**Background**

People who do woodwork at home often have no room for a fixed bench. They need a folding workbench that is a table and a long vise in one, stands in a garage or on a terrace, and stores against a wall. We plan to make 50,000 a year. We have our own press, tube, wire, machining, moulding, woodworking, welding and finishing shops, and regular suppliers of castings, extrusions, forgings, rubber, timber and standard hardware.

**Goals**

- A work surface at least 650 mm wide and 450 mm deep.
- Working heights from 750 mm or lower to 850 mm or higher, in steps of 60 mm at most.
- A top that can be sloped to at least 45 degrees for work, in steps of 30 degrees at most, and locked.
- A vise that opens at least 100 mm, closes fully, and holds pieces tapered by 5 degrees.
- Panels up to 400 mm wide held flat on the top.
- At least 600 N at the jaw from 40 N of hand force. The grip must hold when the hand lets go.
- A place for the user's foot, to steady the bench while sawing, that takes 400 N.

**Constraints**

- The level top carries 100 kg at every working height.
- Mass: 14 kg at most, since one person carries it.
- Overall width: 850 mm at most.
- Folded: 1,300 x 850 x 280 mm at most.
- Height, slope and folding are changed by hand, without tools.
- The top takes the common bench accessories with 20 mm shanks.
- It must stand sawdust and the damp of an unheated garage.

# The design

## What the load does to a bench that folds

The 100 kg sets the stand. I take 1,000 N on the middle of the rear board with the top at its highest, because there it lies farthest behind the tops of the front legs. The other loads are 400 N on the step and the vise's own force, which stays inside the top.

The stand is an easel. The front legs lean back 15 degrees, and the rear legs swing out from hinges near their tops. The feet stand 581 mm apart from front to back. A crossed-leg frame also folds, but it needs a second mechanism for height and gives the top no straight post to lie against. Here two posts slide in the front legs, and two levers lock them.

Top and posts fold into one plane. A post that leans 15 degrees stands 75 degrees from level, so a top tilted by 75 degrees lies along it.

## Posts that carry the top at full height

The front legs are 25 mm square tube with 1.2 mm walls. The bore of 22.6 mm leaves 0.3 mm a side round a 22 mm post. Seven holes at 48 mm pitch lift the top from 660 to 938 mm in steps of 46 mm.

At the top setting the load acts 353 mm behind the post where it leaves the leg. Each post sees 500 N x 353 mm = 177 Nm. Over a section modulus of about 740 mm³ that is 240 MPa. S235 would yield, so the posts are S355 with 1.5 mm walls. They keep 112 mm inside the legs.

A friction clamp could lock the height without steps. But a load on one side can put nearly 1,000 N on one post, and at a friction of 0.15 on two faces that needs 3.3 kN of screw force. A half-tightened lever would let the top drop. Instead each lever's screw has a 5.2 mm point that enters a hole in the post: 1,000 N / 21 mm² = 47 MPa in shear. The screw's shoulder also presses the post against the far wall and takes out the play. A snap button in one post finds each height and holds the top while the levers are loose. There is only one, so the other hand is free to lift.

## Rear legs that lean on a stop

With the bench's own weight, the floor pushes up with about 450 N on each rear foot, 430 mm behind the hinge. A stop 70 mm down the leg takes 450 x 430 / 70 = 2.8 kN. The leg bends most at the stop, at about 210 MPa, so it is S355 too. The stop is a steel tube round an M8 bolt, between the cheeks of a 2.5 mm sleeve. A snap button holds the leg both spread and closed, and load goes to the stop, not to the button.

## A slope that cannot slip

Each rail of the top turns on an 8 mm bolt through the post's head. A quadrant welded to the rail has detents at 0, 25, 50 and 75 degrees. The tilt lever's 90 degree cone draws a detent into line and seats in it without play.

With the top level, 1,000 N on the rear board turns it with 250 Nm. On the tilt screws, 42 mm from the pivot, that would be 3 kN each. So a horn of the quadrant meets an 8 mm pin in the post, 61 mm out, and each pin takes about 2 kN. The quadrant runs back as a gusset past the end of the rail's slot, where the channel is weakest.

## Two screws under a wide jaw

One central screw would save a crank. But work held 290 mm from the middle would then twist the slides with 600 N x 290 mm = 174 Nm. Two screws, 581 mm apart, put force where the work is and let the jaw skew about 9 degrees. The front board turns on its left stem and has an oblong hole over the right one.

The screws are Tr12x3, left-hand, so clockwise closes the vise. The crank radius is 38 mm, because 36 mm would give only about 580 N with dry slides. Its arm reaches 51 mm from the axis, and the board's underside is 54 mm above it, so a much longer crank would hit the board. The hand gives 40 N x 38 mm = 1.52 Nm. At a friction of 0.1, thread and thrust washer need about 1.7 mm of torque per newton, which gives 890 N. Drag in the slides should leave about 740 N, or 580 N x 38 / 36 = 612 N when they are dry, still to be tested.

The middle board lifts out when its latches are pinched, and the opening grows from 23 to 115 mm. For panels, dogs stand in 20 mm holes. With two swivel jaws in the last row and a dog in the first, 447 mm fits between them. The middle board lets the jaw close by only 23 mm, to 424 mm, so for a 400 mm panel it comes out.

## Making 50,000 a year

- **Boards:** 18 mm birch plywood with waterproof glue, grain lengthwise, painted on the face and then routed from it, so that the marks show the pale wood. Clear varnish then seals marks, edges, holes and undersides.
- **Tubes:** sawn, and most of them drilled in jigs. Metric threads go into welded bosses, bushes and nuts, because the walls are too thin.
- **Sheet parts:** pierced and formed in dies, with one thickness to each part and holes clear of the bends. The step's sharp nose is folded on a brake.
- **Screws, nuts and bushes:** cold headed, with rolled or tapped threads, so they are round and without undercuts.
- **Mouldings:** glass-filled PA6 where they carry load, PP for grips and hub caps, ABS for corner caps, TPE for feet and screw caps. Most are cored from the hidden side and drafted.
- **Finish:** powder on the frame, rear legs, cross members, step, rack and rails, zinc on the posts, screws and travelling nuts.

Bolts, tapping screws, lock nuts, weld nuts, washers, spring and clevis pins, plugs and snap buttons are bought.

## Putting it together

Frame, posts and rails are welded and finished first. The posts are joined by their cross member. The front frame gets step, feet, grip and rack, and then the rear legs. Stand and posts slide together with the button held down. Each rail is fitted with screw, nut and crank and bolted to its post. Only then does the tilt lever go in, since it would block the socket on the pivot bolt. Boards, caps and dogs come last.

## Check against the brief

- **Surface:** met, 760 x 512 mm with the boards closed up.
- **Heights:** met, 660 to 938 mm in 46 mm steps.
- **Slope:** met, 50 degrees in steps of 25. The 75 degree setting is for storage, because a crank left pointing down can meet its post from about 60 degrees.
- **Vise opening, taper and panels:** met, 0 to 115 mm, about 9 degrees and 447 mm.
- **Jaw force:** to be tested. By sum one crank gives about 740 N while greased, but only about 610 N with dry slides, little more than the 600 N. If the test falls short, the screws need a finer pitch. Friction in the thread and thrust washer holds the grip: the load turns the screw back with 3 / (2π) = 0.48 mm of torque per newton, and friction resists with 1.7 - 0.48 = 1.2 mm.
- **Step:** 400 N on the tread acts almost over the front feet, so the bench stays down. Strength to be tested.
- **100 kg on top:** met when spread, or on the middle of any board. On the middle board 1,000 N over a 581 mm span gives 29 MPa, and on the front board, across its dog holes, about 26 MPa. That is too much for MDF, but birch plywood bears about 40 MPa along the grain. 22 mm MDF would bring the 29 MPa to about 20 but weigh 1.6 kg more than the plywood. Missed to one side: over one post at full height, up to 353 Nm gives that post about 480 MPa, which S355 does not carry, and at the overhanging ends roughly 40 kg tips the bench. Not yet shown at the rear edge: there the arm is 491 mm, and 500 N on each post gives about 330 MPa, too near the 355 MPa at which it yields.
- **Mass:** missed, about 15 kg against 14. The boards alone are about 4.6 kg, and the gussets and long posts add to the steel.
- **Width:** met, 764 mm over the corner caps.
- **Folded size:** met, about 1,140 x 764 x 250 mm with the dogs in place.
- **No tools:** met, with levers, buttons and latches.
- **20 mm accessories:** met, twenty holes.
- **Damp and dust:** to be tested. Bare edges would take up water and swell, so the boards are varnished wherever they aren't painted. The screws need grease.

## What to do next

The model below lacks these changes, and all of them hold up its release.

1. Work out posts, all four legs, hinges and stops for 1,000 N at either end of the top and at its rear edge, and choose thicker walls or stronger steel.
2. Bring all four feet out under the top's ends, so that no load there tips it.
3. Ask the buyer whether the bench may exceed 14 kg: nothing cheap saves the last 1 kg, and wider feet add more.

design.py (build123d, millimetres) builds the pieces and their assembly, and ends with product, the parts list, where each made piece names the folder of its shop programs. Its other words: bodies: what moves as one, the first standing still; joins: how the copies of a body hold; joints: a tree, each at 0 in the pose drawn; stops: copies that meet at the end of a range; loops: pins that close a linkage; couples: gears, screws, belts and cables; order: each copy with the way it comes from, and how far; show: about six seconds of the product at work; along: threaded on before the wire is fixed; limbs: a latch, tab or flap that bends as part of its piece; carries: the load of its use; yearly: how many are made in a year; spec: the ratings, loads, sizes and flows of such a product. Part 1 of 2:

FILE: design.py
"""Folding clamping workbench with telescoping posts and a tilting three-board top."""
from math import cos, radians, sin, tan

from build123d import *


SIDES = (-1, 1)
DRAFT = 1
M6_HOLE, M8_HOLE, PIVOT_HOLE = 6.6, 8.4, 8.1  # for ISO metric bolts, and for 8 mm pivots and stop bolts
ON_BASE = (Align.CENTER, Align.CENTER, Align.MIN)

# Stand. Places are measured along the leaning front legs: y across them, z up them from the floor.
LEAN, SPLAY = 15, 61
LEG_X, LEG, TUBE_R = 262, 25, 2.5
LEG_WALL, HEAVY_WALL = 1.2, 1.5  # sized precision tube to EN 10305-5, the legs' inner seam scarfed
LEG_FOOT, LEG_TOP, LOCK_AT = 9, 470, 441
LOCK_D, LOCK_PITCH, LOCK_HOLE, POINT_D, POINT_L = 10, 1.5, 11, 5.2, 4  # M10 height screw with a coned dog point
HINGE_Y, HINGE_Z, HINGE_END = 39, 440, 18  # rear leg pivot
REAR_BAR_AT = 495
PLATE, SLEEVE_H, SLEEVE_IN = 2.5, 55, 25.8
CHEEK = [(-15, 0), (50, 0), (122, -38), (122, -56), (58, -85), (24, -85), (24, -SLEEVE_H), (-15, -SLEEVE_H)]
CHEEK_R, STOP_AT, STOP_D, CATCH_AT, CLOSED = 8, 70, 12, 45, 0.34  # the stop bears on whole tube, beyond the button's holes; the closed rear legs meet the feet
BUTTON_D, BUTTON_HOLE, BUTTON_H, LEAF_T, LEAF_W, LEAF_L = 8, 8.3, 7.5, 0.6, 12, 60  # snap buttons
CLIP_WIRE, CLIP_R, CLIP_INNER, CLIP_H = 1.8, 4, -10.3, 48
HINGE_PIN_L, COTTER_AT, COTTER_HOLE, CLIP_HOOK, CLIP_HOLE = 40, 32, 2, 24, 2.6
BOSS_D, BOSS_L = 16, 13
BAR_W, BAR_H, BAR_Y, BAR_Z = 15, 35, -1.5, 435
STEP_BAR, STEP_BAR_Y = 15, 10.5  # carries the back of the tread
FOOT_D, FOOT_H = 60, 23
FOOT_PLATE, WELD_NUT_H, WELD_NUT_HOLE = 1.5, 5, 8  # the hole takes the pilot of a DIN 929 M6 weld nut

# Posts and tilt head
POST, POST_TOP, TOP_BAR_AT, PIVOT_AT = 22, 629, 581, 579
POST_FOOT, HEIGHT_PITCH, HEIGHTS, INDEX_HOLE, BUTTON_AT = 70, 48, range(7), 6, 82  # the posts end above where the step's bolts draw in the legs' walls
QUADRANT_R, TILTS, DETENT_D, QUADRANT_RIM, QUADRANT_TOP = 42, (0, 25, 50, 75), 12.4, 13, 43
GUSSET = [(50, -12), (170, 17), (170, QUADRANT_TOP)]  # carries the rail to behind its slot
TILT_STOP_R, TILT_STOP_D, TILT_STOP_L, HORN_R, HORN_W = 61, 8, 26, 69, 16
TRACK_W, COLLAR_D, COLLAR_T, TILT_SCREW_L = 9, 16, 4, 25  # M8 tilt screw
BUSH_HOLE, BUSH_D, BUSH_L, SPIGOT_HOLE, SPIGOT_D, SPIGOT_L = 13, 12.7, 23.5, 11, 10.9, 1.4
BUSH_RELIEF_D, BUSH_RELIEF_L = 9, 3.5  # clears the tilt screw's cone and thread run-out as the detents bed in

# Pressings
SHEET, BEND_R, RELIEF, CORNER_R = 1.2, 1.5, 3, 3
CROSS_L, CROSS_H, CROSS_BOLTS, FLANGE_L, FLANGE_H = 544, 80, 60, 472, 18
CROSS_RELIEF = 7  # bend relief, round-ended since the frame twists here under a load on one side
BEAD_L, BEAD_H, BEAD_R, BEAD_HALVES = 476, 4, 4, (11, 18, 22)  # half widths of its crown, foot and land
STEP_BOLTS, TREAD_AT, STEP_L, NOSE, TREAD_BACK, TREAD_BACK_L = (54, 131), 117, 546, 52, 19, 497
STRUT_ANGLE, SKIRT_END, EAR_END = 30, 42, 141
STEP_SLOT_X, STEP_SLOT_AT, STEP_SLOT_L, STEP_SLOT_W = 47, 75, 14, 4
RIB_PITCH, RIB_W, RIB_H, RIB_BAY, RIB_GAP, RIB_ENDS = 18.5, 8, 2, 53, 5, (240, 261, 261)
RACK_L, RACK_AT, RACK_FOOT, RACK_END, RACK_DEPTH, RACK_FLAT = 486, 467, 421, 15, 55, 212
RACK_HOLES = [(177, 19, 18), (150, 27, 18), (123, 35, 18), (163, 11, 5), (148, 11, 5)]  # x, y, diameter
RACK_SLOT_X, RACK_SLOT_Y, RACK_SLOT_L, RACK_SLOT_W = 127, 11, 18, 4
RACK_SCREW_X, SCREW_HOLE, SCREW_PILOT = 220, 5.2, 3.8  # for 4.8 tapping screws
OVAL_SCREW_X, OVAL_HOLE, OVAL_PILOT, DRIVER_HOLE = 40, 4, 2.7, 9  # for 3.5 tapping screws

# Top. Places are measured from the floor under the front feet.
TOP_Z, TOP_W, BOARD = 660, 760, 18
FRONT_Y, FRONT_D, GAP, MIDDLE_D, REAR_D = 8, 145, 18, 92, 275
DOG_HOLE, DOG_PITCH, DOG_EDGE = 20, 168, 22
FRONT_FIX, MIDDLE_FIX, REAR_FIXES = 100, 50, (33, 213)
CAP_D = 35
CAP_DEPTH, CAP_H, BOARD_HOLE, WASHER_T, SKEW_SLOT, SKEW_OFFSET = 9, 6, 9, 2, 10, 4
TICK_PITCH, TICK_W, TICK_DEPTH, TICK_EDGE, TICK_LENGTHS, TICK_COUNT = 12.7, 1, 0.4, 2, (9, 5), 28
PROTRACTOR_R, PROTRACTOR_STEP = 76, 10
CORNER, CORNER_WALL = 30, 2

# Vise
RAIL_Y, RAIL_L, RAIL_W, RAIL_H, RAIL_T = 33, 480, 30, 30, 1.5
SPACER_H, SLIDE_W, SLIDE_TOE = 36, 24, 56
SPACER_BAYS, SPACER_WALL, SPACER_FLOOR, PEG_AT, PEG_H, SHOE_L, SHOE_T = (14, 18, 14), 2.5, 3, 19, 4, 34, 3
STEM_D, STEM_BORE, SLOT_W, OPENING, NUT_TRAP = 14, 14.1, 14.4, 5, 8
LATCH_AT, LATCH_W, LATCH_T, LATCH_ROOT, LATCH_GRIP, LATCH_PLAY, LOCATOR_AT, LOCATOR_D = -29, 14, 2.6, 33, 1.5, 0.5, 35, 8
BEARING_T, BEARING_HOLE = 3, 10.5
SCREW_DROP, SCREW_D, LEAD, ROD_D, SCREW_L, THREAD_L = 18, 12, 3, 10, 250, 195  # Tr12x3 LH to ISO 2904, greased: clockwise closes the vise
NUT_D, NUT_FOOT, NUT_THREAD, NUT_RELIEF_D, NUT_LAND = 22, 11, 16, 13, 12
SHOE_PLAY, WASHER_PLAY = 0.7, 0.2  # the nut floats between rail and board, so the slide has the sum of these as play
PIN_D, CRANK_PIN_AT, SCREW_IN_HUB, THRUST_T, END_PLAY, SHOULDER_D, SHOULDER_T = 4, 14, 32, 2, 0.8, 16, 4
HUB_D, HUB_L, HUB_BORE, CRANK_BORE, THROW, ARM_W, ARM_H = 32, 42, 26, 10.2, 38, 26, 26
GRIP_D, GRIP_L, GRIP_WAIST = 27, 44, 20
AXLE_D, GRIP_BOSS, GRIP_PLAY, CAP_LEDGE, BARB, BARB_W = 18, 27, 0.3, 7, 0.4, 5
CRANK_ANGLES, TILT_LEVER_ANGLES, JAW_ANGLES, DOG_ANGLES = (160, 172), (165, 115), (-129, 0), (-22, -35)

# Levers and dogs
LEVER_D, LEVER_W, LEVER_X = 19, 15, 294
SHANK_D, SHANK_L = 11, 30  # the screws' diamond-knurled end inside the lever
LEVER_L, LEVER_DIMPLE = 71, 34
LEVER_BACK, LEVER_BELLY = [(10.5, 32.5), (-46, 51), (-LEVER_L - 1, 48)], [(0, 24), (-46, 41), (-LEVER_L, 41.5)]
DOG_W, DOG_D, DOG_H = 30, 25, 19
DOG_SHANK, TONGUE_L, DOG_PLAY, DOG_RAMP = 29, 16, 0.15, 15
JAW_L, JAW_H, JAW_BACK, JAW_FACE, JAW_PLATE = 68, 24, 20.5, 31.5, 4.2
OVAL_L, OVAL_W, OVAL_H = 110, 34, 13

# Worked-out places
STAND = Rot(-LEAN, 0, 0)
REAR_LEGS = STAND * Pos(0, HINGE_Y, HINGE_Z) * Rot(SPLAY, 0, 0)
REAR_LEG_L = REAR_LEGS.position.Z / cos(radians(SPLAY - LEAN))
PIVOT = (STAND * Pos(0, 0, PIVOT_AT)).position
LEG_BUTTONS = [REAR_LEGS * Pos(s * (LEG_X + LEG / 2 - LEG_WALL), 0, -CATCH_AT) * Rot(0, 0, 90 - 90 * s) * Rot(0, 90, 0) for s in SIDES]
POST_BUTTON = STAND * Pos(LEG_X, POST / 2 - HEAVY_WALL, BUTTON_AT) * Plane.ZX.location
TILT_LOCK_AT = PIVOT_AT - QUADRANT_R
SLEEVE_W = SLEEVE_IN + 2 * PLATE
BAR_L = 2 * LEG_X - SLEEVE_W
QUADRANT_X = LEG_X + POST / 2
RAIL_X = QUADRANT_X + PLATE + RAIL_W / 2
RAIL_Z = TOP_Z - BOARD - SPACER_H
SPACER_L = sum(SPACER_BAYS) + 4 * SPACER_WALL
MIDDLE_Y = FRONT_Y + FRONT_D + GAP
REAR_Y = MIDDLE_Y + MIDDLE_D
NUT_Y = FRONT_Y + FRONT_FIX
SLOT = (NUT_Y - OPENING - PEG_AT - SLOT_W / 2 + 0.2 - RAIL_Y, REAR_Y - FRONT_D + FRONT_FIX + PEG_AT + SLOT_W / 2 + 1 - RAIL_Y)
RAIL_LOCATOR = MIDDLE_Y + MIDDLE_FIX + LOCATOR_AT - RAIL_Y
RAIL_FIXES = [REAR_Y + y - RAIL_Y for y in REAR_FIXES]
NUT_SHOULDER = SCREW_DROP - RAIL_T - SHOE_PLAY - SHOE_T
NUT_TOP = SCREW_DROP + SPACER_H + BOARD - CAP_DEPTH + WASHER_PLAY
AXLE_FLANGE = -ARM_H - 2 * GRIP_PLAY
SCREW_PIN_AT = SCREW_IN_HUB - CRANK_PIN_AT
SHOULDER_AT = SCREW_IN_HUB + 2 * THRUST_T + BEARING_T + END_PLAY


def polar(radius, angle):
    return radius * cos(radians(angle)), radius * sin(radians(angle))


def slope(height, angle=DRAFT):
    return height * tan(radians(angle))


def on_rear_leg(splay, along, behind=0):
    """Where a point of the rear leg lies in the sleeve's cheeks."""
    return tuple((Pos(HINGE_Y, HINGE_Z - LEG_TOP) * Rot(0, 0, splay) * Pos(behind, -along)).position)[:2]


def on_leg_face(at, origin, proud=0):
    """Middle of a sheet that lies on a leaning face, seen from the side, from its place at origin."""
    return tuple((Rot(0, 0, -LEAN) * Pos(-SHEET / 2 - proud, at - origin)).position)[:2]


def meeting(a, a_angle, b, b_angle):
    return tuple(Axis(a, polar(1, a_angle)).intersect(Axis(b, polar(1, b_angle))))[:2]


STOP_Y, STOP_Z = on_rear_leg(SPLAY, STOP_AT, (LEG + STOP_D) / 2)
CHEEK_HOLES = [((0, LOCK_AT - LEG_TOP), LOCK_HOLE), (on_rear_leg(0, 0), PIVOT_HOLE), ((STOP_Y, STOP_Z), PIVOT_HOLE), (on_rear_leg(0, -CLIP_HOOK), CLIP_HOLE),
               *[(on_rear_leg(splay, CATCH_AT), BUTTON_HOLE) for splay in (SPLAY, CLOSED)]]  # the leg's button locks it spread and closed

# Middle lines of the bent sections
NOSE_TIP = (BEND_R + SHEET - NOSE - (BEND_R + SHEET / 2) / tan(radians(STRUT_ANGLE / 2)), -SHEET / 2)
SKIRT_TIP, EAR_TIP = on_leg_face(SKIRT_END, TREAD_AT), on_leg_face(EAR_END, TREAD_AT, WELD_NUT_H)
STEP_LINE = [(TREAD_BACK, -SHEET / 2), NOSE_TIP, meeting(NOSE_TIP, -STRUT_ANGLE, SKIRT_TIP, 90 - LEAN), SKIRT_TIP]
EAR_ROOT = -9
EAR_LINE = [(EAR_ROOT, -SHEET / 2), meeting(NOSE_TIP, 0, EAR_TIP, 90 - LEAN), EAR_TIP]
RACK_TIP = on_leg_face(RACK_FOOT, RACK_AT)
RACK_LINE = [(RACK_DEPTH, -SHEET / 2), meeting((0, -SHEET / 2), 0, RACK_TIP, 90 - LEAN), RACK_TIP]


def channel_line(width, height, t):
    half = (width - t) / 2
    return [(-half, height), (-half, t / 2), (half, t / 2), (half, height)]


def tread_ribs():
    """Middle and top length of each rib of the tread."""
    bays = [[(0, RIB_BAY), (RIB_BAY, 2 * RIB_BAY), (2 * RIB_BAY, end)] for end in RIB_ENDS]
    return [((s * (a + b) / 2, -k * RIB_PITCH), b - a - RIB_GAP - 2 * RIB_H) for k, row in enumerate(bays) for a, b in row for s in SIDES]


def bent_section(line, t, radius):
    with BuildSketch() as section:
        with BuildLine():
            middle = FilletPolyline(*line, radius=radius + t / 2, mode=Mode.PRIVATE).wire()
            faces = [middle.offset_2d(t / 2, side=side, closed=False) for side in (Side.LEFT, Side.RIGHT)]
            add(faces)
            for end in (line[0], line[-1]):
                Line(*[min((f @ 0, f @ 1), key=lambda p: (p - Vector(end)).length) for f in faces])
        make_face()
    return section.sketch


def emboss(length, width, height):
    """The die's shape for a rib with 45 degree walls, standing on z = 0."""
    with BuildPart() as rib:
        with BuildSketch():
            SlotOverall(length + 2 * height, width + 2 * height)
        extrude(amount=height, taper=45)
    return rib.part


def tube(w, h, wall, start, end):
    with BuildPart() as bar:
        with BuildSketch(Plane.XY.offset(start)):
            RectangleRounded(w, h, TUBE_R)
            RectangleRounded(w - 2 * wall, h - 2 * wall, TUBE_R - wall, mode=Mode.SUBTRACT)
        extrude(amount=end - start)
    return bar.part


def turned(*outline):
    """A solid of revolution about z from its (radius, z) corners."""
    with BuildPart() as body:
        with BuildSketch(Plane.XZ):
            Polygon(*outline, align=None)
        revolve(axis=Axis.Z)
    return body.part


def make_front_leg():
    with BuildPart() as leg:
        add(tube(LEG, LEG, LEG_WALL, LEG_FOOT, LEG_TOP))
        with Locations(Plane.XZ.shift_origin((0, 0, STEP_BOLTS[0]))):
            Hole(M6_HOLE / 2)
        with Locations(Plane.XZ.shift_origin((0, 0, STEP_BOLTS[1])).offset(LEG / 2)):
            Hole(WELD_NUT_HOLE / 2, LEG / 2)  # under a weld nut, so that the bore stays free for the post
        with Locations(Plane.YZ.shift_origin((0, 0, LOCK_AT))):
            Hole(LOCK_HOLE / 2)
        with Locations(*[Plane.ZX.shift_origin((0, 0, BUTTON_AT + k * HEIGHT_PITCH)).offset(LEG / 2) for k in HEIGHTS]):
            Hole(BUTTON_HOLE / 2, LEG / 2)  # in the rear wall, for the post's button
    return leg.part


def make_rear_leg():
    with BuildPart() as leg:
        add(tube(LEG, LEG, LEG_WALL, -REAR_LEG_L - LEG, HINGE_END))
        split(bisect_by=Plane(Pos(0, 0, -REAR_LEG_L) * Rot(LEAN - SPLAY, 0, 0)))
        with Locations(Plane.YZ):
            Hole(PIVOT_HOLE / 2)
        with Locations(Plane.YZ.shift_origin((0, 0, -CATCH_AT))):
            Hole(BUTTON_HOLE / 2)
        with Locations(*[Plane.XZ.shift_origin((0, 0, s * CROSS_BOLTS / 2 - REAR_BAR_AT)) for s in SIDES]):
            Hole(M6_HOLE / 2)
    return leg.part


POST_HOLES = [(PIVOT_AT, PIVOT_HOLE), (TILT_LOCK_AT, SPIGOT_HOLE), (PIVOT_AT - TILT_STOP_R, TILT_STOP_D)]


def make_post():
    with BuildPart() as post:
        add(tube(POST, POST, HEAVY_WALL, POST_FOOT, POST_TOP))
        with Locations(*[Plane.XZ.shift_origin((0, 0, TOP_BAR_AT + s * CROSS_BOLTS / 2)) for s in SIDES]):
            Hole(M6_HOLE / 2)
        for z, d in POST_HOLES:
            with Locations(Plane.YZ.shift_origin((0, 0, z))):
                Hole(d / 2)
        with Locations(Plane.ZY.shift_origin((0, 0, TILT_LOCK_AT)).offset(POST / 2)):
            Hole(BUSH_HOLE / 2, POST / 2)
        with Locations(*[Plane.YZ.shift_origin((0, 0, LOCK_AT - k * HEIGHT_PITCH)).offset(POST / 2) for k in HEIGHTS]):
            Hole(INDEX_HOLE / 2, POST / 2)  # height holes in the outer wall
        with Locations(Plane.ZX.shift_origin((0, 0, BUTTON_AT)).offset(POST / 2)):
            Hole(BUTTON_HOLE / 2, POST / 2)
    return post.part


def make_middle_bar():
    with BuildPart() as bar:
        add(tube(BAR_W, BAR_H, HEAVY_WALL, -BAR_L / 2, BAR_L / 2))
        with Locations(*[Plane.YZ.shift_origin((0, 0, s * OVAL_SCREW_X)) for s in SIDES]):
            Hole(OVAL_HOLE / 2)
            with Locations((0, 0, BAR_W / 2)):
                Hole(DRIVER_HOLE / 2, BAR_W / 2)
        with Locations(*[Plane.YZ.shift_origin((0, 0, s * RACK_SCREW_X)).offset(BAR_W / 2) for s in SIDES]):
            Hole(SCREW_PILOT / 2, BAR_W / 2)
    return bar.part


def make_step_bar():
    return tube(STEP_BAR, STEP_BAR, LEG_WALL, LEG / 2 - LEG_X, LEG_X - LEG / 2)


def make_stop_tube():
    return washer(M8_HOLE, STOP_D, SLEEVE_IN)


def make_sleeve():
    with BuildPart() as sleeve:
        with BuildSketch(Plane.YZ):
            Polygon(*CHEEK[::-1], align=None)
            fillet([v for v in vertices() if v.X > 0], CHEEK_R)
            for at, d in CHEEK_HOLES:
                with Locations(at):
                    Circle(d / 2, mode=Mode.SUBTRACT)
        extrude(amount=SLEEVE_W, both=True)
        with BuildSketch(Pos(0, -LEG / 2 - PLATE)):
            add(bent_section(channel_line(SLEEVE_W, 3 * SLEEVE_H, PLATE), PLATE, PLATE))
        extrude(amount=2 * SLEEVE_H, both=True, mode=Mode.INTERSECT)
    return sleeve.part


def make_lever_boss():
    with BuildPart() as boss:
        Cylinder(BOSS_D / 2, BOSS_L, align=ON_BASE)
        fillet(edges().filter_by(GeomType.CIRCLE), 0.5)
        Hole(LOCK_D / 2)
    return boss.part


BUSH_OUTLINE = [(0, -SPIGOT_L), (SPIGOT_D / 2, -SPIGOT_L), (SPIGOT_D / 2, 0), (BUSH_D / 2, 0), (BUSH_D / 2, BUSH_L - 0.3), (BUSH_D / 2 - 0.3, BUSH_L), (0, BUSH_L)]


def make_tilt_bush():
    """Stands in both walls of the post and backs the outer one, so that it holds the tilt screw right at the quadrant"""
    with BuildPart() as bush:
        add(turned(*BUSH_OUTLINE))
        Hole(8 / 2)  # M8
        with Locations((0, 0, -SPIGOT_L)):
            Cylinder(BUSH_RELIEF_D / 2, BUSH_RELIEF_L, align=ON_BASE, mode=Mode.SUBTRACT)
    return bush.part


def clip_line():
    """The straight leg is the cotter of the hinge pin; the sprung tail hooks into the sleeve's inner cheek and presses on the hole's edge"""
    cotter, hook = COTTER_AT - SLEEVE_W / 2, CLIP_HOOK + (CLIP_HOLE - CLIP_WIRE) / 2
    return [(cotter, -8), (cotter, CLIP_H), (CLIP_INNER, CLIP_H), (CLIP_INNER, hook), (-SLEEVE_W / 2 - 2, hook)]


def make_lock_clip():
    with BuildPart() as clip:
        with BuildLine() as wire:
            FilletPolyline(*clip_line(), radius=CLIP_R)
        with BuildSketch(Plane(wire.line @ 0, z_dir=wire.line % 0)):
            Circle(CLIP_WIRE / 2)
        sweep(path=wire.line)
    return clip.part


def cross_member_web():
    with BuildSketch() as web:
        RectangleRounded(CROSS_L, CROSS_H, CORNER_R)
        with GridLocations(FLANGE_L + CROSS_RELIEF, CROSS_H, 2, 2):
            RectangleRounded(CROSS_RELIEF, 2 * (SHEET + BEND_R + CORNER_R), CORNER_R, mode=Mode.SUBTRACT)
        with GridLocations(0, CROSS_H, 1, 2):
            Rectangle(FLANGE_L + RELIEF, 2 * (SHEET + BEND_R), mode=Mode.SUBTRACT)
    return web.sketch


def make_cross_member():
    with BuildPart() as member:
        with BuildSketch():
            add(cross_member_web())
            with GridLocations(2 * LEG_X, CROSS_BOLTS, 2, 2):
                Circle(M6_HOLE / 2, mode=Mode.SUBTRACT)
        extrude(amount=SHEET)
        with BuildSketch(Plane.YZ):
            add(bent_section(channel_line(CROSS_H, FLANGE_H, SHEET), SHEET, BEND_R))
        extrude(amount=FLANGE_L / 2, both=True)
        crown, foot, land = BEAD_HALVES
        with BuildSketch():
            SlotCenterToCenter(BEAD_L, 2 * land)
        extrude(amount=SHEET, mode=Mode.SUBTRACT)
        half = bent_section([(0, SHEET / 2 - BEAD_H), (crown, SHEET / 2 - BEAD_H), (foot, SHEET / 2), (land, SHEET / 2)], SHEET, BEAD_R)
        for s in SIDES:
            end = Rot(0, 0, 90 - 90 * s) * Plane.YZ.offset(BEAD_L / 2).location
            extrude(end * half, BEAD_L, dir=(-s, 0, 0))
            revolve(end * half, Axis(end.position, (0, 0, -1)), 180)
    return member.part

def make_step():
    face = Plane(STAND * Rot(90, 0, 0))
    with BuildPart() as step:
        with BuildSketch(Plane.YZ):
            add(bent_section(STEP_LINE, SHEET, BEND_R))
        extrude(amount=STEP_L / 2, both=True)
        with Locations(*[(s * (TREAD_BACK_L / 2 + LEG), EAR_ROOT + LEG, 0) for s in SIDES]):
            Box(2 * LEG, 2 * LEG, 4 * SHEET, mode=Mode.SUBTRACT)
        with BuildSketch(*[Plane.YZ.offset(x) for x in (-STEP_L / 2, TREAD_BACK_L / 2 + RELIEF)]):
            add(bent_section(EAR_LINE, SHEET, BEND_R))
        extrude(amount=(STEP_L - TREAD_BACK_L) / 2 - RELIEF, dir=(1, 0, 0))
        with BuildSketch(face):
            with Locations(*[(s * LEG_X, z - TREAD_AT) for s in SIDES for z in STEP_BOLTS]):
                Circle(M6_HOLE / 2)
            with Locations(*[(s * STEP_SLOT_X, STEP_SLOT_AT - TREAD_AT) for s in SIDES]):
                SlotOverall(STEP_SLOT_L, STEP_SLOT_W)
        extrude(amount=WELD_NUT_H + 2 * SHEET, both=True, mode=Mode.SUBTRACT)
        ribs = [Pos(at) * emboss(length, RIB_W, RIB_H) for at, length in tread_ribs()]
        add(ribs)
        add([Pos(0, 0, -SHEET) * rib for rib in ribs], mode=Mode.SUBTRACT)
    return step.part


def rack_plan(front):
    with BuildSketch() as shelf:
        half = [(RACK_L / 2, front), (RACK_L / 2, RACK_END), (RACK_FLAT / 2, RACK_DEPTH)]
        Polygon(*half, *[(-x, y) for x, y in half[::-1]], align=None)
        fillet([v for v in vertices() if v.Y > 0], CORNER_R)
    return shelf.sketch

def make_tool_rack():
    with BuildPart() as rack:
        with BuildSketch(Plane.YZ):
            add(bent_section(RACK_LINE, SHEET, BEND_R))
        extrude(amount=RACK_L / 2, both=True)
        extrude(rack_plan(-RACK_DEPTH), 2 * RACK_DEPTH, both=True, mode=Mode.INTERSECT)
        with BuildSketch():
            for x, y, d in RACK_HOLES:
                with Locations((-x, y), (x, y)):
                    Circle(d / 2)
            with Locations(*[(s * RACK_SLOT_X, RACK_SLOT_Y) for s in SIDES]):
                SlotOverall(RACK_SLOT_L, RACK_SLOT_W)
        extrude(amount=-SHEET, mode=Mode.SUBTRACT)
        with BuildSketch(Plane(STAND * Rot(90, 0, 0))):
            with Locations(*[(s * RACK_SCREW_X, BAR_Z - RACK_AT) for s in SIDES]):
                Circle(SCREW_HOLE / 2)
        extrude(amount=2 * SHEET, both=True, mode=Mode.SUBTRACT)
    return rack.part


def make_rail():
    """Lies on its back: y along it, the flanges up."""
    with BuildPart() as rail:
        with BuildSketch(Plane.XZ):
            add(bent_section(channel_line(RAIL_W, RAIL_H, RAIL_T), RAIL_T, BEND_R))
        extrude(amount=RAIL_L, dir=(0, 1, 0))
        with BuildSketch():
            with Locations((0, sum(SLOT) / 2)):
                SlotOverall(SLOT[1] - SLOT[0], SLOT_W, rotation=90)
            with Locations((0, RAIL_LOCATOR)):
                Circle(BOARD_HOLE / 2)
            with Locations(*[(0, y) for y in RAIL_FIXES]):
                Circle(BOARD_HOLE / 2)
                with GridLocations(0, 2 * PEG_AT, 1, 2):
                    Circle(SLOT_W / 2)
        extrude(amount=RAIL_T, mode=Mode.SUBTRACT)
    return rail.part


def make_end_bearing():
    with BuildPart() as bearing:
        with BuildSketch():
            RectangleRounded(RAIL_W, RAIL_H, CORNER_R)
            with Locations((0, RAIL_H / 2 - SCREW_DROP)):
                Circle(BEARING_HOLE / 2, mode=Mode.SUBTRACT)
        extrude(amount=BEARING_T)
    return bearing.part


def make_slide_shoe():  # spreads the stem's pull along the rail's underside, keyed by the block's pegs
    with BuildPart() as shoe:
        with BuildSketch():
            RectangleRounded(SLIDE_W, SHOE_L, 1.5)
            with GridLocations(0, PEG_AT, 1, 3):
                Circle(SLOT_W / 2, mode=Mode.SUBTRACT)
        extrude(amount=SHOE_T)
    return shoe.part


def quadrant_sketch():
    """Pivot at the origin, the front toward -x. A horn meets the post's stop pin at each end of the tilt, and the tilt screw's cone seats in the detents."""
    rim, level, face = QUADRANT_R + QUADRANT_RIM, 270 - LEAN, TILT_STOP_D / 2
    steep = level - TILTS[-1]
    rear = [Vector(p).rotate(Axis.Z, level) for p in ((rim, face), (HORN_R, face), (HORN_R, face + HORN_W))]
    front = [Vector(r, -face).rotate(Axis.Z, steep) for r in (HORN_R, rim)]
    with BuildSketch() as plate:
        with BuildLine():
            Polyline(*rear, *GUSSET, (front[0].X, QUADRANT_TOP), *front)
            RadiusArc(front[1], rear[0], -rear[0].length)
        make_face()
        fillet(vertices(), 2)
        Circle(PIVOT_HOLE / 2, mode=Mode.SUBTRACT)
        SlotArc(Edge.make_circle(QUADRANT_R, start_angle=steep, end_angle=level), TRACK_W, mode=Mode.SUBTRACT)
        with Locations(*[polar(QUADRANT_R, level - tilt) for tilt in TILTS]):
            Circle(DETENT_D / 2, mode=Mode.SUBTRACT)
    return plate.sketch


def make_quadrant():
    with BuildPart() as quadrant:
        extrude(quadrant_sketch(), PLATE, dir=(0, 0, 1))
    return quadrant.part


def lead_screw_outline(thread_d=SCREW_D):
    """The upset shoulder takes the clamping force."""
    r, back, start = ROD_D / 2, SHOULDER_AT + SHOULDER_T, SCREW_L - THREAD_L
    return [(0, 0), (r - 0.5, 0), (r, 0.5), (r, SHOULDER_AT), (SHOULDER_D / 2, SHOULDER_AT), (SHOULDER_D / 2, back), (r, back), (r, start),
            (thread_d / 2, start + 1), (thread_d / 2, SCREW_L), (0, SCREW_L)]


def make_lead_screw():
    with BuildPart() as screw:
        add(turned(*lead_screw_outline()))
        with Locations(Plane.XZ.shift_origin((0, 0, SCREW_PIN_AT))):
            Hole(PIN_D / 2)
    return screw.part


NUT_OUTLINE = [(0, -NUT_FOOT), (NUT_D / 2 - 0.5, -NUT_FOOT), (NUT_D / 2, 0.5 - NUT_FOOT), (NUT_D / 2, NUT_SHOULDER - 0.5), (NUT_D / 2 - 0.5, NUT_SHOULDER),
               (STEM_D / 2, NUT_SHOULDER), (STEM_D / 2, NUT_TOP - 0.3), (STEM_D / 2 - 0.3, NUT_TOP), (0, NUT_TOP)]


def make_travelling_nut():
    with BuildPart() as nut:
        add(turned(*NUT_OUTLINE))
        with Locations(Plane.XZ):
            Hole(SCREW_D / 2)
        with Locations(Plane.XZ.offset(NUT_D / 2), Plane.ZX.offset(NUT_D / 2)):  # a short thread follows the stem's play without bending the screw
            Hole(NUT_RELIEF_D / 2, (NUT_D - NUT_LAND) / 2)
        with Locations((0, 0, NUT_TOP)):
            Hole(8 / 2, NUT_THREAD)  # M8
            Hole(6.8 / 2, NUT_THREAD + 4)
    return nut.part


def dog_holes(depth):
    return [(k * DOG_PITCH, y) for y in (DOG_EDGE, depth - DOG_EDGE) for k in range(-2, 3)]


FRONT_CAPS = [(s * (RAIL_X + SKEW_OFFSET), FRONT_FIX) for s in SIDES]
MIDDLE_CAPS = [(s * RAIL_X, MIDDLE_FIX) for s in SIDES]
REAR_CAPS = [(s * RAIL_X, y) for y in REAR_FIXES for s in SIDES]


def board(depth, caps, jaw):
    """A black-faced board, its face at z = 0 and its front edge at y = 0. A jaw has dog holes and a half-inch rule."""
    with BuildPart() as panel:
        Box(TOP_W, depth, BOARD, align=(Align.CENTER, Align.MIN, Align.MAX))
        with Locations(*caps):
            Hole(CAP_D / 2, CAP_DEPTH)
        if jaw:
            with Locations(*dog_holes(depth)):
                Hole(DOG_HOLE / 2)
            with BuildSketch():
                for k in range(-TICK_COUNT, TICK_COUNT + 1):
                    with Locations((k * TICK_PITCH, TICK_EDGE + TICK_LENGTHS[k % 2] / 2)):
                        SlotCenterToCenter(TICK_LENGTHS[k % 2] - TICK_W, TICK_W, rotation=90)
            extrude(amount=-TICK_DEPTH, mode=Mode.SUBTRACT)
    return panel.part


def make_front_board():
    with BuildPart() as panel:
        add(board(FRONT_D, FRONT_CAPS, True))
        with BuildSketch():  # swivels on the left stem and slides on the right one, for tapered work
            with Locations((-RAIL_X, FRONT_FIX)):
                Circle(SLOT_W / 2)
            with Locations(FRONT_CAPS[1]):
                SlotCenterToCenter(SKEW_SLOT, SLOT_W)
        extrude(amount=-BOARD, mode=Mode.SUBTRACT)
    return panel.part


def make_middle_board():
    with BuildPart() as panel:
        add(board(MIDDLE_D, MIDDLE_CAPS, False))
        with Locations(*MIDDLE_CAPS):
            Hole(BOARD_HOLE / 2)
    return panel.part


def make_rear_board():
    with BuildPart() as panel:
        add(board(REAR_D, REAR_CAPS, True))
        with Locations(*REAR_CAPS):
            Hole(BOARD_HOLE / 2)
        with BuildSketch():
            with PolarLocations(PROTRACTOR_R, 180 // PROTRACTOR_STEP - 1, PROTRACTOR_STEP, 180 - PROTRACTOR_STEP):
                SlotCenterToCenter(TICK_LENGTHS[0] - TICK_W, TICK_W)
        extrude(amount=-TICK_DEPTH, mode=Mode.SUBTRACT)
    return panel.part


def pegs():
    """Key a block in the rail"""
    with BuildPart() as pair:
        with GridLocations(0, 2 * PEG_AT, 1, 2):
            Cylinder(STEM_D / 2, PEG_H, align=(Align.CENTER, Align.CENTER, Align.MAX))
    return pair.part


def slide_block_moulding():
    """Guides the stem over its whole height, and takes the jaw's tipping moment on its long toe."""
    wall, sole, length, middle = 3.6, 3, SLIDE_TOE + SPACER_L / 2, (SPACER_L / 2 - SLIDE_TOE) / 2
    with BuildPart() as block:
        with BuildSketch(Pos(0, middle)):
            RectangleRounded(SLIDE_W + 1, length + 1, 1.5)
        extrude(amount=sole, taper=DRAFT)
        with BuildSketch(Plane.XY.offset(sole)) as walls:
            with Locations((0, middle)):
                Rectangle(wall + 0.4, length - wall)
                with GridLocations(0, length - wall, 1, 2):
                    RectangleRounded(SLIDE_W, wall, 1)
            Circle(SLOT_W / 2 + wall)
            fillet(walls.vertices().filter_by_position(Axis.X, -wall, wall), 1.2)
        extrude(amount=SPACER_H - sole, taper=0.6)
        add(pegs())
        with Locations((0, 0, -PEG_H)), GridLocations(0, 2 * PEG_AT, 1, 2):
            Cone(STEM_D / 2 - 2.3, STEM_D / 2 - 2.5, PEG_H + 0.5, align=ON_BASE, mode=Mode.SUBTRACT)
        Cone(STEM_D / 2 - 0.5, STEM_D / 2 - 0.17, SPACER_H, align=ON_BASE, mode=Mode.SUBTRACT)
    return block.part


def make_slide_block():
    with BuildPart() as block:
        add(slide_block_moulding())
        Hole(STEM_BORE / 2)
    return block.part


def ribbed_block(front, bays):
    """An open-topped block as wide as the rail, with a rib between each two bays"""
    with BuildPart() as block:
        with BuildSketch(Pos(0, front, SPACER_H)):
            RectangleRounded(RAIL_W, sum(bays) + (len(bays) + 1) * SPACER_WALL, 3, align=(Align.CENTER, Align.MIN))
        extrude(amount=-SPACER_H, taper=DRAFT)
        with BuildPart(mode=Mode.SUBTRACT) as pockets:
            with BuildSketch(Pos(0, front, SPACER_H)):
                for n, bay in enumerate(bays):
                    with Locations((0, sum(bays[:n]) + (n + 1) * SPACER_WALL)):
                        RectangleRounded(RAIL_W - 2 * SPACER_WALL, bay, 2, align=(Align.CENTER, Align.MIN))
            extrude(amount=SPACER_FLOOR - SPACER_H, taper=DRAFT)
            fillet(pockets.edges().group_by(Axis.Z)[0], 0.8)
    return block.part


def make_spacer():
    with BuildPart() as spacer:
        add(ribbed_block(-SPACER_L / 2, SPACER_BAYS))
        add(pegs())
        with GridLocations(0, 2 * PEG_AT, 1, 2):
            Cone(STEM_D / 2 - 3, STEM_D / 2 - 2.8, SPACER_FLOOR, align=ON_BASE, mode=Mode.SUBTRACT)
        Hole(BOARD_HOLE / 2)
    return spacer.part


def make_latch_spacer():
    """Carries the middle board from edge to edge. Two barbed arms click under the rail's web; finger and thumb pinch them to lift it out"""
    front, bay, rib, arm, catch = 1 - MIDDLE_FIX, SPACER_BAYS[1], 3.6, STEM_D / 2 + 0.3, -RAIL_T - LATCH_PLAY
    box, tip = -bay / 2 - SPACER_WALL, catch - 6
    with BuildPart() as spacer:
        add(ribbed_block(box, (bay, MIDDLE_D - MIDDLE_FIX - 1 + box - SPACER_WALL)))
        with BuildSketch(Pos(0, front, SPACER_H)):
            RectangleRounded(RAIL_W, rib, 1, align=(Align.CENTER, Align.MIN))
            Rectangle(rib, box - front + 2, align=(Align.CENTER, Align.MIN))
        extrude(amount=-SPACER_H, taper=0.6)
        with Locations((0, front + rib / 2)):
            Box(STEM_D, rib - 1, 3, align=(Align.CENTER, Align.CENTER, Align.MAX))
        with Locations((0, LOCATOR_AT)):
            Cone(LOCATOR_D / 2 - 0.3, LOCATOR_D / 2, PEG_H, align=(Align.CENTER, Align.CENTER, Align.MAX))
        with Locations((0, LOCATOR_AT, -2)):
            Cone(1.6, 1.9, SPACER_FLOOR + 2, align=ON_BASE, mode=Mode.SUBTRACT)
        with BuildSketch(Pos(0, LATCH_AT, SPACER_H)):
            Rectangle(2 * arm, LATCH_W)
        extrude(amount=LATCH_ROOT - SPACER_H, taper=DRAFT / 2)
        with BuildSketch(Pos(0, LATCH_AT, SPACER_H)):
            with GridLocations(2 * arm - LATCH_T, 0, 2, 1):
                Rectangle(LATCH_T, LATCH_W)
        extrude(amount=tip - SPACER_H, taper=DRAFT / 2)
        with BuildSketch(Plane.XZ.offset(-LATCH_AT)):
            barb = SLOT_W / 2 + LATCH_GRIP
            Polygon((arm - 1, catch), (arm - 1, tip), (barb, catch - 1), (barb, catch), align=None)
            mirror(about=Plane.YZ)
        extrude(amount=LATCH_W / 2 - 0.6, both=True)
        Cone(10.2, 10, NUT_TRAP + SPACER_FLOOR, align=ON_BASE)
        with BuildSketch():  # trap for an M8 nut
            RegularPolygon(13.5 / 2, 6, major_radius=False)
        extrude(amount=NUT_TRAP, taper=DRAFT, mode=Mode.SUBTRACT)
        Hole(BOARD_HOLE / 2)
    return spacer.part


def make_screw_cap():
    r, wall = CAP_D / 2, 1.5  # the soft skirt flares to grip the counterbore
    return turned((1.75, 0), (1.75, -wall), (r - 2.4, -wall), (r - 1.8, -wall - 0.6), (r - 1.6, -CAP_H), (r - 0.3, -CAP_H),
                  (r + 0.4, wall - CAP_H), (r, -0.4), (r - 0.4, 0))


def make_corner_cap():
    """The board's corner lies at the origin and points to +z."""
    depth = CORNER / 2 ** 0.5
    tip = CORNER_WALL * 2 ** 0.5
    with BuildPart() as cap:
        with BuildSketch(Plane.XY.offset(tip - depth)):
            Rectangle(2 * depth + 2 * tip, BOARD + 2 * CORNER_WALL + 0.8)
        extrude(amount=depth + tip, taper=DRAFT / 2)
        with BuildSketch(Plane.XZ.shift_origin((0, 0, tip - depth * 2))):
            RectangleRounded(2 * CORNER, 2 * CORNER, CORNER_WALL, rotation=45)
        extrude(amount=BOARD, both=True, mode=Mode.INTERSECT)
        with BuildPart(mode=Mode.SUBTRACT):
            with BuildSketch(Plane.XY.offset(-depth)):
                Rectangle(2 * depth + 2 * tip, BOARD + 0.8)
            extrude(amount=depth, taper=0.6)
            with BuildSketch(Plane.XZ.shift_origin((0, 0, -depth * 2))):
                Rectangle(2 * CORNER, 2 * CORNER, rotation=45)
            extrude(amount=BOARD, both=True, mode=Mode.INTERSECT)
    return cap.part


def dome(rim, height):
    with BuildPart() as body:
        with BuildSketch(Plane.XZ):
            with BuildLine():
                top = (rim - 17, height)
                SagittaArc((rim, 0), top, -2)
                Polyline(top, (0, height), (0, 0), (rim, 0))
            make_face()
        revolve(axis=Axis.Z)
    return body.part


def make_foot():
    """z lies along the leg; the sole is level when the leg leans."""
    wall, sole, floor = 3, Rot(LEAN, 0, 0), LEG_FOOT - FOOT_PLATE
    with BuildPart() as foot:
        add(sole * dome(FOOT_D / 2, FOOT_H))
        with BuildPart(mode=Mode.SUBTRACT):
            add(sole * dome(FOOT_D / 2 - wall, FOOT_H - wall))
            with BuildSketch(Plane.XY.offset(FOOT_H + LEG_FOOT)):
                RectangleRounded(LEG + 2 * wall + 0.5, LEG + 2 * wall + 0.5, TUBE_R + wall)
            extrude(amount=-2 * FOOT_H, taper=1.5 * DRAFT, mode=Mode.SUBTRACT)
        with BuildSketch(Plane.XY.offset(floor - wall)):  # a ring and a cross of ribs stand on the floor under the leg
            with GridLocations(12, 12, 2, 2):
                RectangleRounded(9, 9, 1.5)
        extrude(amount=-FOOT_H, taper=-DRAFT, mode=Mode.SUBTRACT)
        with BuildSketch(Plane.XY.offset(floor)):
            RectangleRounded(LEG - 1.2, LEG - 1.2, TUBE_R - 0.6)  # stretches over the leg
        extrude(amount=FOOT_H, taper=-DRAFT, mode=Mode.SUBTRACT)
    return foot.part


def make_foot_plate():  # keeps the leg's sawn end from cutting into the foot
    with BuildPart() as plate:
        with BuildSketch():
            RectangleRounded(LEG, LEG, TUBE_R)
            Circle(3, mode=Mode.SUBTRACT)
        extrude(amount=FOOT_PLATE)
    return plate.part


def make_oval_grip():
    wall = 3
    with BuildPart() as grip:
        with BuildSketch():
            SlotOverall(OVAL_L, OVAL_W)
        extrude(amount=OVAL_H, taper=3)
        fillet(edges().group_by(Axis.Z)[-1], 8)
        with BuildPart(mode=Mode.SUBTRACT) as hollow:
            with BuildSketch():
                SlotOverall(OVAL_L - 2 * wall, OVAL_W - 2 * wall)
            extrude(amount=OVAL_H - wall - 0.8, taper=3)
            fillet(hollow.edges().group_by(Axis.Z)[-1], 5)
        with Locations(*[(s * OVAL_SCREW_X, 0) for s in SIDES]):
            Cone(3.6, 3.8, OVAL_H - wall, align=ON_BASE)
            Cone(OVAL_PILOT / 2 + 0.05, OVAL_PILOT / 2 - 0.05, OVAL_H - wall, align=ON_BASE, mode=Mode.SUBTRACT)
        with Locations((0, 0, OVAL_H + 26 - 1.8)), GridLocations(19, 0, 4, 1):
            Sphere(26, rotation=(90, 0, 0), mode=Mode.SUBTRACT)
    return grip.part


def under_lever_back(drop=0):
    """All that lies under the curved back of the lever's arm."""
    back = [(y, z - drop) for y, z in LEVER_BACK]
    with BuildPart() as room:
        with BuildSketch(Plane.YZ):
            with BuildLine():
                ThreePointArc(*back)
                Polyline(back[-1], (back[-1][0], -LEVER_L), (back[0][0], -LEVER_L), back[0])
            make_face()
        extrude(amount=LEVER_D / 2 + 1, both=True, taper=3)
    return room.part


def make_lever():
    """The screw's axis is z, the hub's face z = 0, and the arm points to -y."""
    with BuildPart() as lever:
        with BuildSketch(Plane.YZ):
            with BuildLine():
                belly = ThreePointArc(*LEVER_BELLY)
                Polyline(belly @ 1, (-LEVER_L, LEVER_L), (0, LEVER_L), belly @ 0)
            make_face()
        extrude(amount=LEVER_W / 2, both=True, taper=3)
        Cylinder(LEVER_D / 2, LEVER_L, align=ON_BASE)
        add(under_lever_back(), mode=Mode.INTERSECT)
        with BuildPart(mode=Mode.SUBTRACT):  # coring under the arm
            with BuildSketch(Plane.XY.offset(LEVER_BELLY[0][1] + 0.5)):
                with Locations((0, -(LEVER_L + LEVER_D / 2) / 2 + 1)):
                    RectangleRounded(LEVER_W - 6, LEVER_L - LEVER_D / 2 - 3, 2)
            extrude(amount=LEVER_L / 2, taper=DRAFT)
            add(under_lever_back(3.5), mode=Mode.INTERSECT)
        with Locations((0, -1.5, LEVER_DIMPLE)):
            Cone(4.6, 5, 10, align=ON_BASE, mode=Mode.SUBTRACT)
        Cylinder(SHANK_D / 2, SHANK_L, align=ON_BASE, mode=Mode.SUBTRACT)
    return lever.part


def height_screw_outline(thread_d=LOCK_D):
    """The point stands in a hole of the post, and the end of the thread presses the post against the leg."""
    end = QUADRANT_X - LEVER_X
    tip = end - POINT_L
    return [(0, tip), (POINT_D / 2 - 1.3, tip), (POINT_D / 2, tip + POINT_L / 2), (POINT_D / 2, end), (thread_d / 2, end), (thread_d / 2, 0), (SHANK_D / 2, 0),
            (SHANK_D / 2, SHANK_L), (0, SHANK_L)]


def tilt_screw_outline(thread_d=8):
    """The 90 degree cone draws a detent into line, seats in it without play, and presses the quadrant against the post."""
    tip, apex = -COLLAR_T - TILT_SCREW_L, -COLLAR_T - DETENT_D / 2
    return [(0, tip), (thread_d / 2 - 0.5, tip), (thread_d / 2, tip + 0.8), (thread_d / 2, apex + thread_d / 2), (COLLAR_D / 2, apex + COLLAR_D / 2),
            (COLLAR_D / 2, 0), (SHANK_D / 2, 0), (SHANK_D / 2, SHANK_L), (0, SHANK_L)]


def make_height_screw():
    return turned(*height_screw_outline())


def make_tilt_screw():
    return turned(*tilt_screw_outline())


def ledge_cores():
    """Two blades from the back of the hub leave the ledges that the cap snaps under"""
    with BuildPart() as blades:
        with BuildSketch():
            with GridLocations(0, HUB_BORE - 0.8, 1, 2):
                Rectangle(BARB_W + 1.4, 2.8)
        extrude(amount=HUB_L - CAP_LEDGE, taper=DRAFT / 2)
    return blades.part

def crank_moulding():
    """The spindle's axis is z, the back z = 0, and the arm points to +x."""
    wall, boss, web, bore = 2.8, ROD_D / 2 + 3.6, HUB_L / 2, HUB_BORE / 2
    ramp = [(THROW + ARM_W, -5), (THROW + ARM_W, ARM_H), (THROW - 13, ARM_H), (8, HUB_L - 1), (-ARM_W, HUB_L - 1), (-ARM_W, -5)]
    with BuildPart() as crank:
        with BuildSketch():
            SlotCenterPoint((THROW / 2, 0), (THROW, 0), ARM_W)
        extrude(amount=HUB_L, taper=DRAFT)
        with BuildSketch(Plane.XZ):
            Polygon(*ramp, align=None)
            fillet(vertices().sort_by_distance(ramp[2])[0], 4)
        extrude(amount=ARM_W, both=True, mode=Mode.INTERSECT)
        rim = edges().filter_by_position(Axis.Z, ARM_H - 0.1, HUB_L)
        fillet([e for e in rim if abs(e.center().Y) > 5 or e.center().X > THROW], 1.5)
        Cone(HUB_D / 2, HUB_D / 2 - slope(HUB_L), HUB_L, align=ON_BASE)
        with BuildPart(mode=Mode.SUBTRACT):  # coring behind the arm
            with BuildSketch():
                Rectangle(THROW, ARM_W - 2 * wall + 0.6, align=(Align.MIN, Align.CENTER))
                Circle(HUB_D / 2 - 0.4, mode=Mode.SUBTRACT)
                with Locations((THROW, 0)):
                    Circle(AXLE_D / 2 + wall, mode=Mode.SUBTRACT)
                fillet(vertices(), 1)
            extrude(amount=HUB_L, taper=DRAFT)
            with BuildSketch(Plane.XZ.shift_origin((0, 0, -3.5))):
                Polygon(*ramp, align=None)
            extrude(amount=ARM_W, both=True, mode=Mode.INTERSECT)
        add(turned((boss, 0), (bore + 0.2, 0), (bore - 0.2, web - 1.5), (boss + 0.4, web - 1.5)), mode=Mode.SUBTRACT)
        add(turned((0, HUB_L), (0, 0), (ROD_D / 2 - 0.8, 0), (ROD_D / 2 - 0.3, SCREW_IN_HUB), (boss - 0.3, SCREW_IN_HUB), (boss, web + 1.5),
                   (bore - 0.3, web + 1.5), (bore, HUB_L - 3), (bore, HUB_L)), mode=Mode.SUBTRACT)
        add(ledge_cores(), mode=Mode.SUBTRACT)
        with Locations((THROW, 0)):
            Cone(AXLE_D / 2 + 0.5, AXLE_D / 2 + 0.2, ARM_H, align=ON_BASE, mode=Mode.SUBTRACT)
        with BuildSketch(Plane.XY.offset(HUB_L)):  # notches for prising off the cap
            with PolarLocations(bore + 1.5, 3, 60):
                Rectangle(6, 3.4)
        extrude(amount=-7, taper=2, mode=Mode.SUBTRACT)
    return crank.part

def make_crank():
    with BuildPart() as crank:
        add(crank_moulding())
        Hole(CRANK_BORE / 2)
        with Locations(Plane.XZ.shift_origin((0, 0, CRANK_PIN_AT))):
            Hole(PIN_D / 2)  # across the arm and right through, so that a drift drives the pin out
    return crank.part


def barbs(hole, top, end, catch, height=BARB):
    """Two barbs toward y on a round spigot, for the far edge of a hole."""
    r = hole / 2
    with BuildPart() as pair:
        add(turned((r - 1.3, top), (r, top), (r + height, top - catch), (r + height, top - catch - 0.5), (r - 0.7, end), (r - 1.3, end)))
        Box(BARB_W, 2 * hole, -3 * end, mode=Mode.INTERSECT)
    return pair.part


def make_hub_cap():
    rim, spigot, rise = HUB_D / 2 - 0.7, HUB_BORE / 2 - 0.2, 8
    end = -CAP_LEDGE - 5
    with BuildPart() as cap:
        with BuildSketch(Plane.XZ):
            with BuildLine():
                crown = JernArc((0, rise), (1, 0), (rim ** 2 + rise ** 2) / 2 / rise, -52)
                under = TangentArc((0, rise - 2.2), (spigot - 2.2, 1.5), tangent=(1, 0))
                Polyline(crown @ 1, (rim, 0), (spigot, 0), (spigot, -3), (spigot - 0.6, end), (spigot - 1.8, end), under @ 1)
                Line(under @ 0, crown @ 0)
            make_face()
        revolve(axis=Axis.Z)
        add(barbs(HUB_BORE, -CAP_LEDGE - 0.3, end, 0.1))
    return cap.part


def egg(inset):
    r = GRIP_D / 2 - inset
    with BuildPart() as body:
        with BuildSketch(Plane.XZ):
            with BuildLine():
                TangentArc((r, GRIP_WAIST), (r - 2.5, 0), tangent=(0, -1))
                Bezier((r, GRIP_WAIST), (r, GRIP_L - 9), (r - 5, GRIP_L - inset), (0, GRIP_L - inset))
                Polyline((0, GRIP_L - inset), (0, 0), (r - 2.5, 0))
            make_face()
        revolve(axis=Axis.Z)
    return body.part


def make_crank_grip():
    bore = AXLE_D / 2 + 0.05
    with BuildPart() as grip:
        add(egg(0))
        with BuildSketch(Plane.XY.offset(GRIP_WAIST)):
            with PolarLocations(12, 6, 30):
                SlotOverall(9, 1.2)
        extrude(amount=GRIP_L / 2 + 2, both=True, taper=-DRAFT, mode=Mode.SUBTRACT)
        add(egg(0.8))
        add(turned((0, 0), (bore, 0), (bore - 0.3, GRIP_BOSS), (7.6, GRIP_L - 9), (6, GRIP_L - 6.5), (4.4, GRIP_L - 6.5), (4.1, GRIP_BOSS),
                   (1.72, GRIP_BOSS), (1.55, GRIP_L - 3), (0, GRIP_L - 3)), mode=Mode.SUBTRACT)
    return grip.part


def make_grip_axle():
    r = AXLE_D / 2
    return turned((2.25, GRIP_BOSS), (2.25, GRIP_BOSS - 2.5), (r - 3, GRIP_BOSS - 2.5), (r - 2.2, AXLE_FLANGE - 1.4), (r + 2, AXLE_FLANGE - 1.4), (r + 2, AXLE_FLANGE),
                  (r + 0.3, AXLE_FLANGE), (r - 0.3, GRIP_BOSS - 0.6), (r - 0.9, GRIP_BOSS))


def make_dog():
    r, barb = DOG_HOLE / 2 - DOG_PLAY, BARB + DOG_PLAY
    with BuildPart() as dog:
        with BuildSketch(Plane.XZ.shift_origin((0, 0, DOG_H / 2))):
            RectangleRounded(DOG_W, DOG_H, 1)
        extrude(amount=DOG_D / 2, both=True, taper=0.7)
        with BuildSketch(Plane.XY.offset(DOG_H)):
            with GridLocations(9, 0, 3, 1):
                Rectangle(6, DOG_D - 7)
        extrude(amount=3 - DOG_H, taper=DRAFT, mode=Mode.SUBTRACT)
        with BuildSketch(Plane.YZ.shift_origin((0, 0, DOG_H))):
            Rectangle(7, 7, rotation=45)
        extrude(amount=DOG_W, both=True, mode=Mode.SUBTRACT)
        with BuildSketch(Plane.XZ.shift_origin((0, 0, DOG_H / 2)).offset(DOG_D / 2)):
            RectangleRounded(DOG_W - 4, DOG_H - 4, 2)
        extrude(amount=-1.2, taper=30, mode=Mode.SUBTRACT)
        add(turned((0, 0.3), (r - 2.6, 0.3), (r - 2.2, -DOG_SHANK), (r - 0.8, -DOG_SHANK), (r, 3 - DOG_SHANK), (r, 1), (0, 1)))
        add(barbs(2 * r, -JAW_PLATE - BOARD, -DOG_SHANK, slope(barb, 90 - DOG_RAMP), barb))  # ramped both ways: a hand pulls the dog out
        with BuildSketch(Plane.XZ.shift_origin((0, 0, -DOG_SHANK))):  # slits free two barbed tongues
            with GridLocations(BARB_W + 1.8, 0, 2, 1):
                SlotOverall(2 * TONGUE_L, 2, rotation=90)
        extrude(amount=DOG_HOLE, both=True, taper=-DRAFT, mode=Mode.SUBTRACT)
    return dog.part


def make_swivel_jaw():
    """Turns about z; its face looks to -y."""
    half, tail = JAW_L / 2, 15
    with BuildPart() as jaw:
        with BuildSketch():
            Polygon((-half, -JAW_FACE), (half, -JAW_FACE), (half, -JAW_BACK), (-half, -JAW_BACK), align=None)
        extrude(amount=JAW_H, taper=DRAFT)
        with BuildSketch():
            Polygon((1 - half, -JAW_BACK - 1), (half - 1, -JAW_BACK - 1), (tail, tail), (-tail, tail), align=None)
            fillet(vertices().group_by(Axis.Y)[-1], 3)
            Circle(DOG_HOLE / 2 + BARB, mode=Mode.SUBTRACT)
        extrude(amount=JAW_PLATE)
        with BuildSketch():  # upright vees for round work
            for x, width, depth in ((0, 18, 5), (-24, 9, 3)):
                Polygon((x - width / 2, -JAW_FACE), (x + width / 2, -JAW_FACE), (x, depth - JAW_FACE), align=None)
        extrude(amount=JAW_H, mode=Mode.SUBTRACT)
        with BuildSketch(Plane.YZ.shift_origin((0, -JAW_FACE, JAW_H / 2))):
            Rectangle(3.6, 3.6, rotation=45)
        extrude(amount=JAW_L, both=True, mode=Mode.SUBTRACT)
        with BuildSketch(Plane.XZ.shift_origin((21.5, 0, JAW_H / 2)).offset(JAW_FACE)):  # toothed patch
            with GridLocations(0, 13.5, 1, 2), GridLocations(3.6, 3.6, 6, 2):
                Rectangle(3, 3)
        extrude(amount=-1.2, taper=40, mode=Mode.SUBTRACT)
        for x, depth in ((-27.5, 5.5), (-18.3, 7), (-9.2, 6), (0, 3.5), (9.2, 6), (18.3, 7), (27.5, 7)):
            with BuildSketch(Plane.XZ.offset(JAW_BACK)):
                with Locations((x, 8.3), (x, 18)):
                    Rectangle(7, 7.4)
            extrude(amount=depth, taper=2, mode=Mode.SUBTRACT)
    return jaw.part


# Bought parts: a screw bears on z = 0 and points to -z; nuts and washers stand on z = 0.
def hex_screw(length):  # M8
    with BuildPart() as screw:
        with BuildSketch():
            RegularPolygon(13 / 2, 6, major_radius=False)
        extrude(amount=5.3)
        Cylinder(8 / 2, length, align=(Align.CENTER, Align.CENTER, Align.MAX))
    return screw.part


def pan_screw(d, length, head_d, head_h, socket=0):
    with BuildPart() as screw:
        Cylinder(head_d / 2, head_h, align=ON_BASE)
        fillet(edges().sort_by(Axis.Z)[-1], head_h * (0.85 if socket else 0.55))
        Cylinder(d / 2, length, align=(Align.CENTER, Align.CENTER, Align.MAX))
        with BuildSketch(Plane.XY.offset(head_h)):
            if socket:
                RegularPolygon(socket / 2, 6, major_radius=False)
            else:
                Rectangle(d, d / 5)
                Rectangle(d / 5, d)
        extrude(amount=-head_h * 0.6, mode=Mode.SUBTRACT)
    return screw.part


def hex_nut(d, flats, height, collar_d, collar):
    """A lock nut; the collar holds its nylon ring."""
    with BuildPart() as nut:
        with BuildSketch():
            RegularPolygon(flats / 2, 6, major_radius=False)
        extrude(amount=height)
        Cylinder(collar_d / 2, height + collar, align=ON_BASE)
        Hole(d / 2)
    return nut.part


def washer(bore, d, t):
    return turned((bore / 2, 0), (d / 2, 0), (d / 2, t), (bore / 2, t))


def tube_plug():
    bore = POST - 2 * HEAVY_WALL
    with BuildPart() as plug:
        with BuildSketch():
            RectangleRounded(POST, POST, TUBE_R)
        extrude(amount=3, taper=10)
        with BuildSketch():
            RectangleRounded(bore + 0.6, bore + 0.6, 1.5)
            RectangleRounded(bore - 3, bore - 3, 1, mode=Mode.SUBTRACT)
        extrude(amount=-11)
    return plug.part


def spring_pin(d, length):  # slotted and some tenths larger when free, drawn as fitted
    return Pos(0, 0, -length / 2) * washer(0.6 * d, d + 0.04, length)


def clevis_pin():  # 8 mm
    with BuildPart() as pin:
        add(turned((0, 3), (7, 3), (7, 0), (4, 0), (4, 1 - HINGE_PIN_L), (3.4, -HINGE_PIN_L), (0, -HINGE_PIN_L)))
        with Locations(Plane.XZ.shift_origin((0, 0, -COTTER_AT))):
            Hole(COTTER_HOLE / 2)
    return pin.part
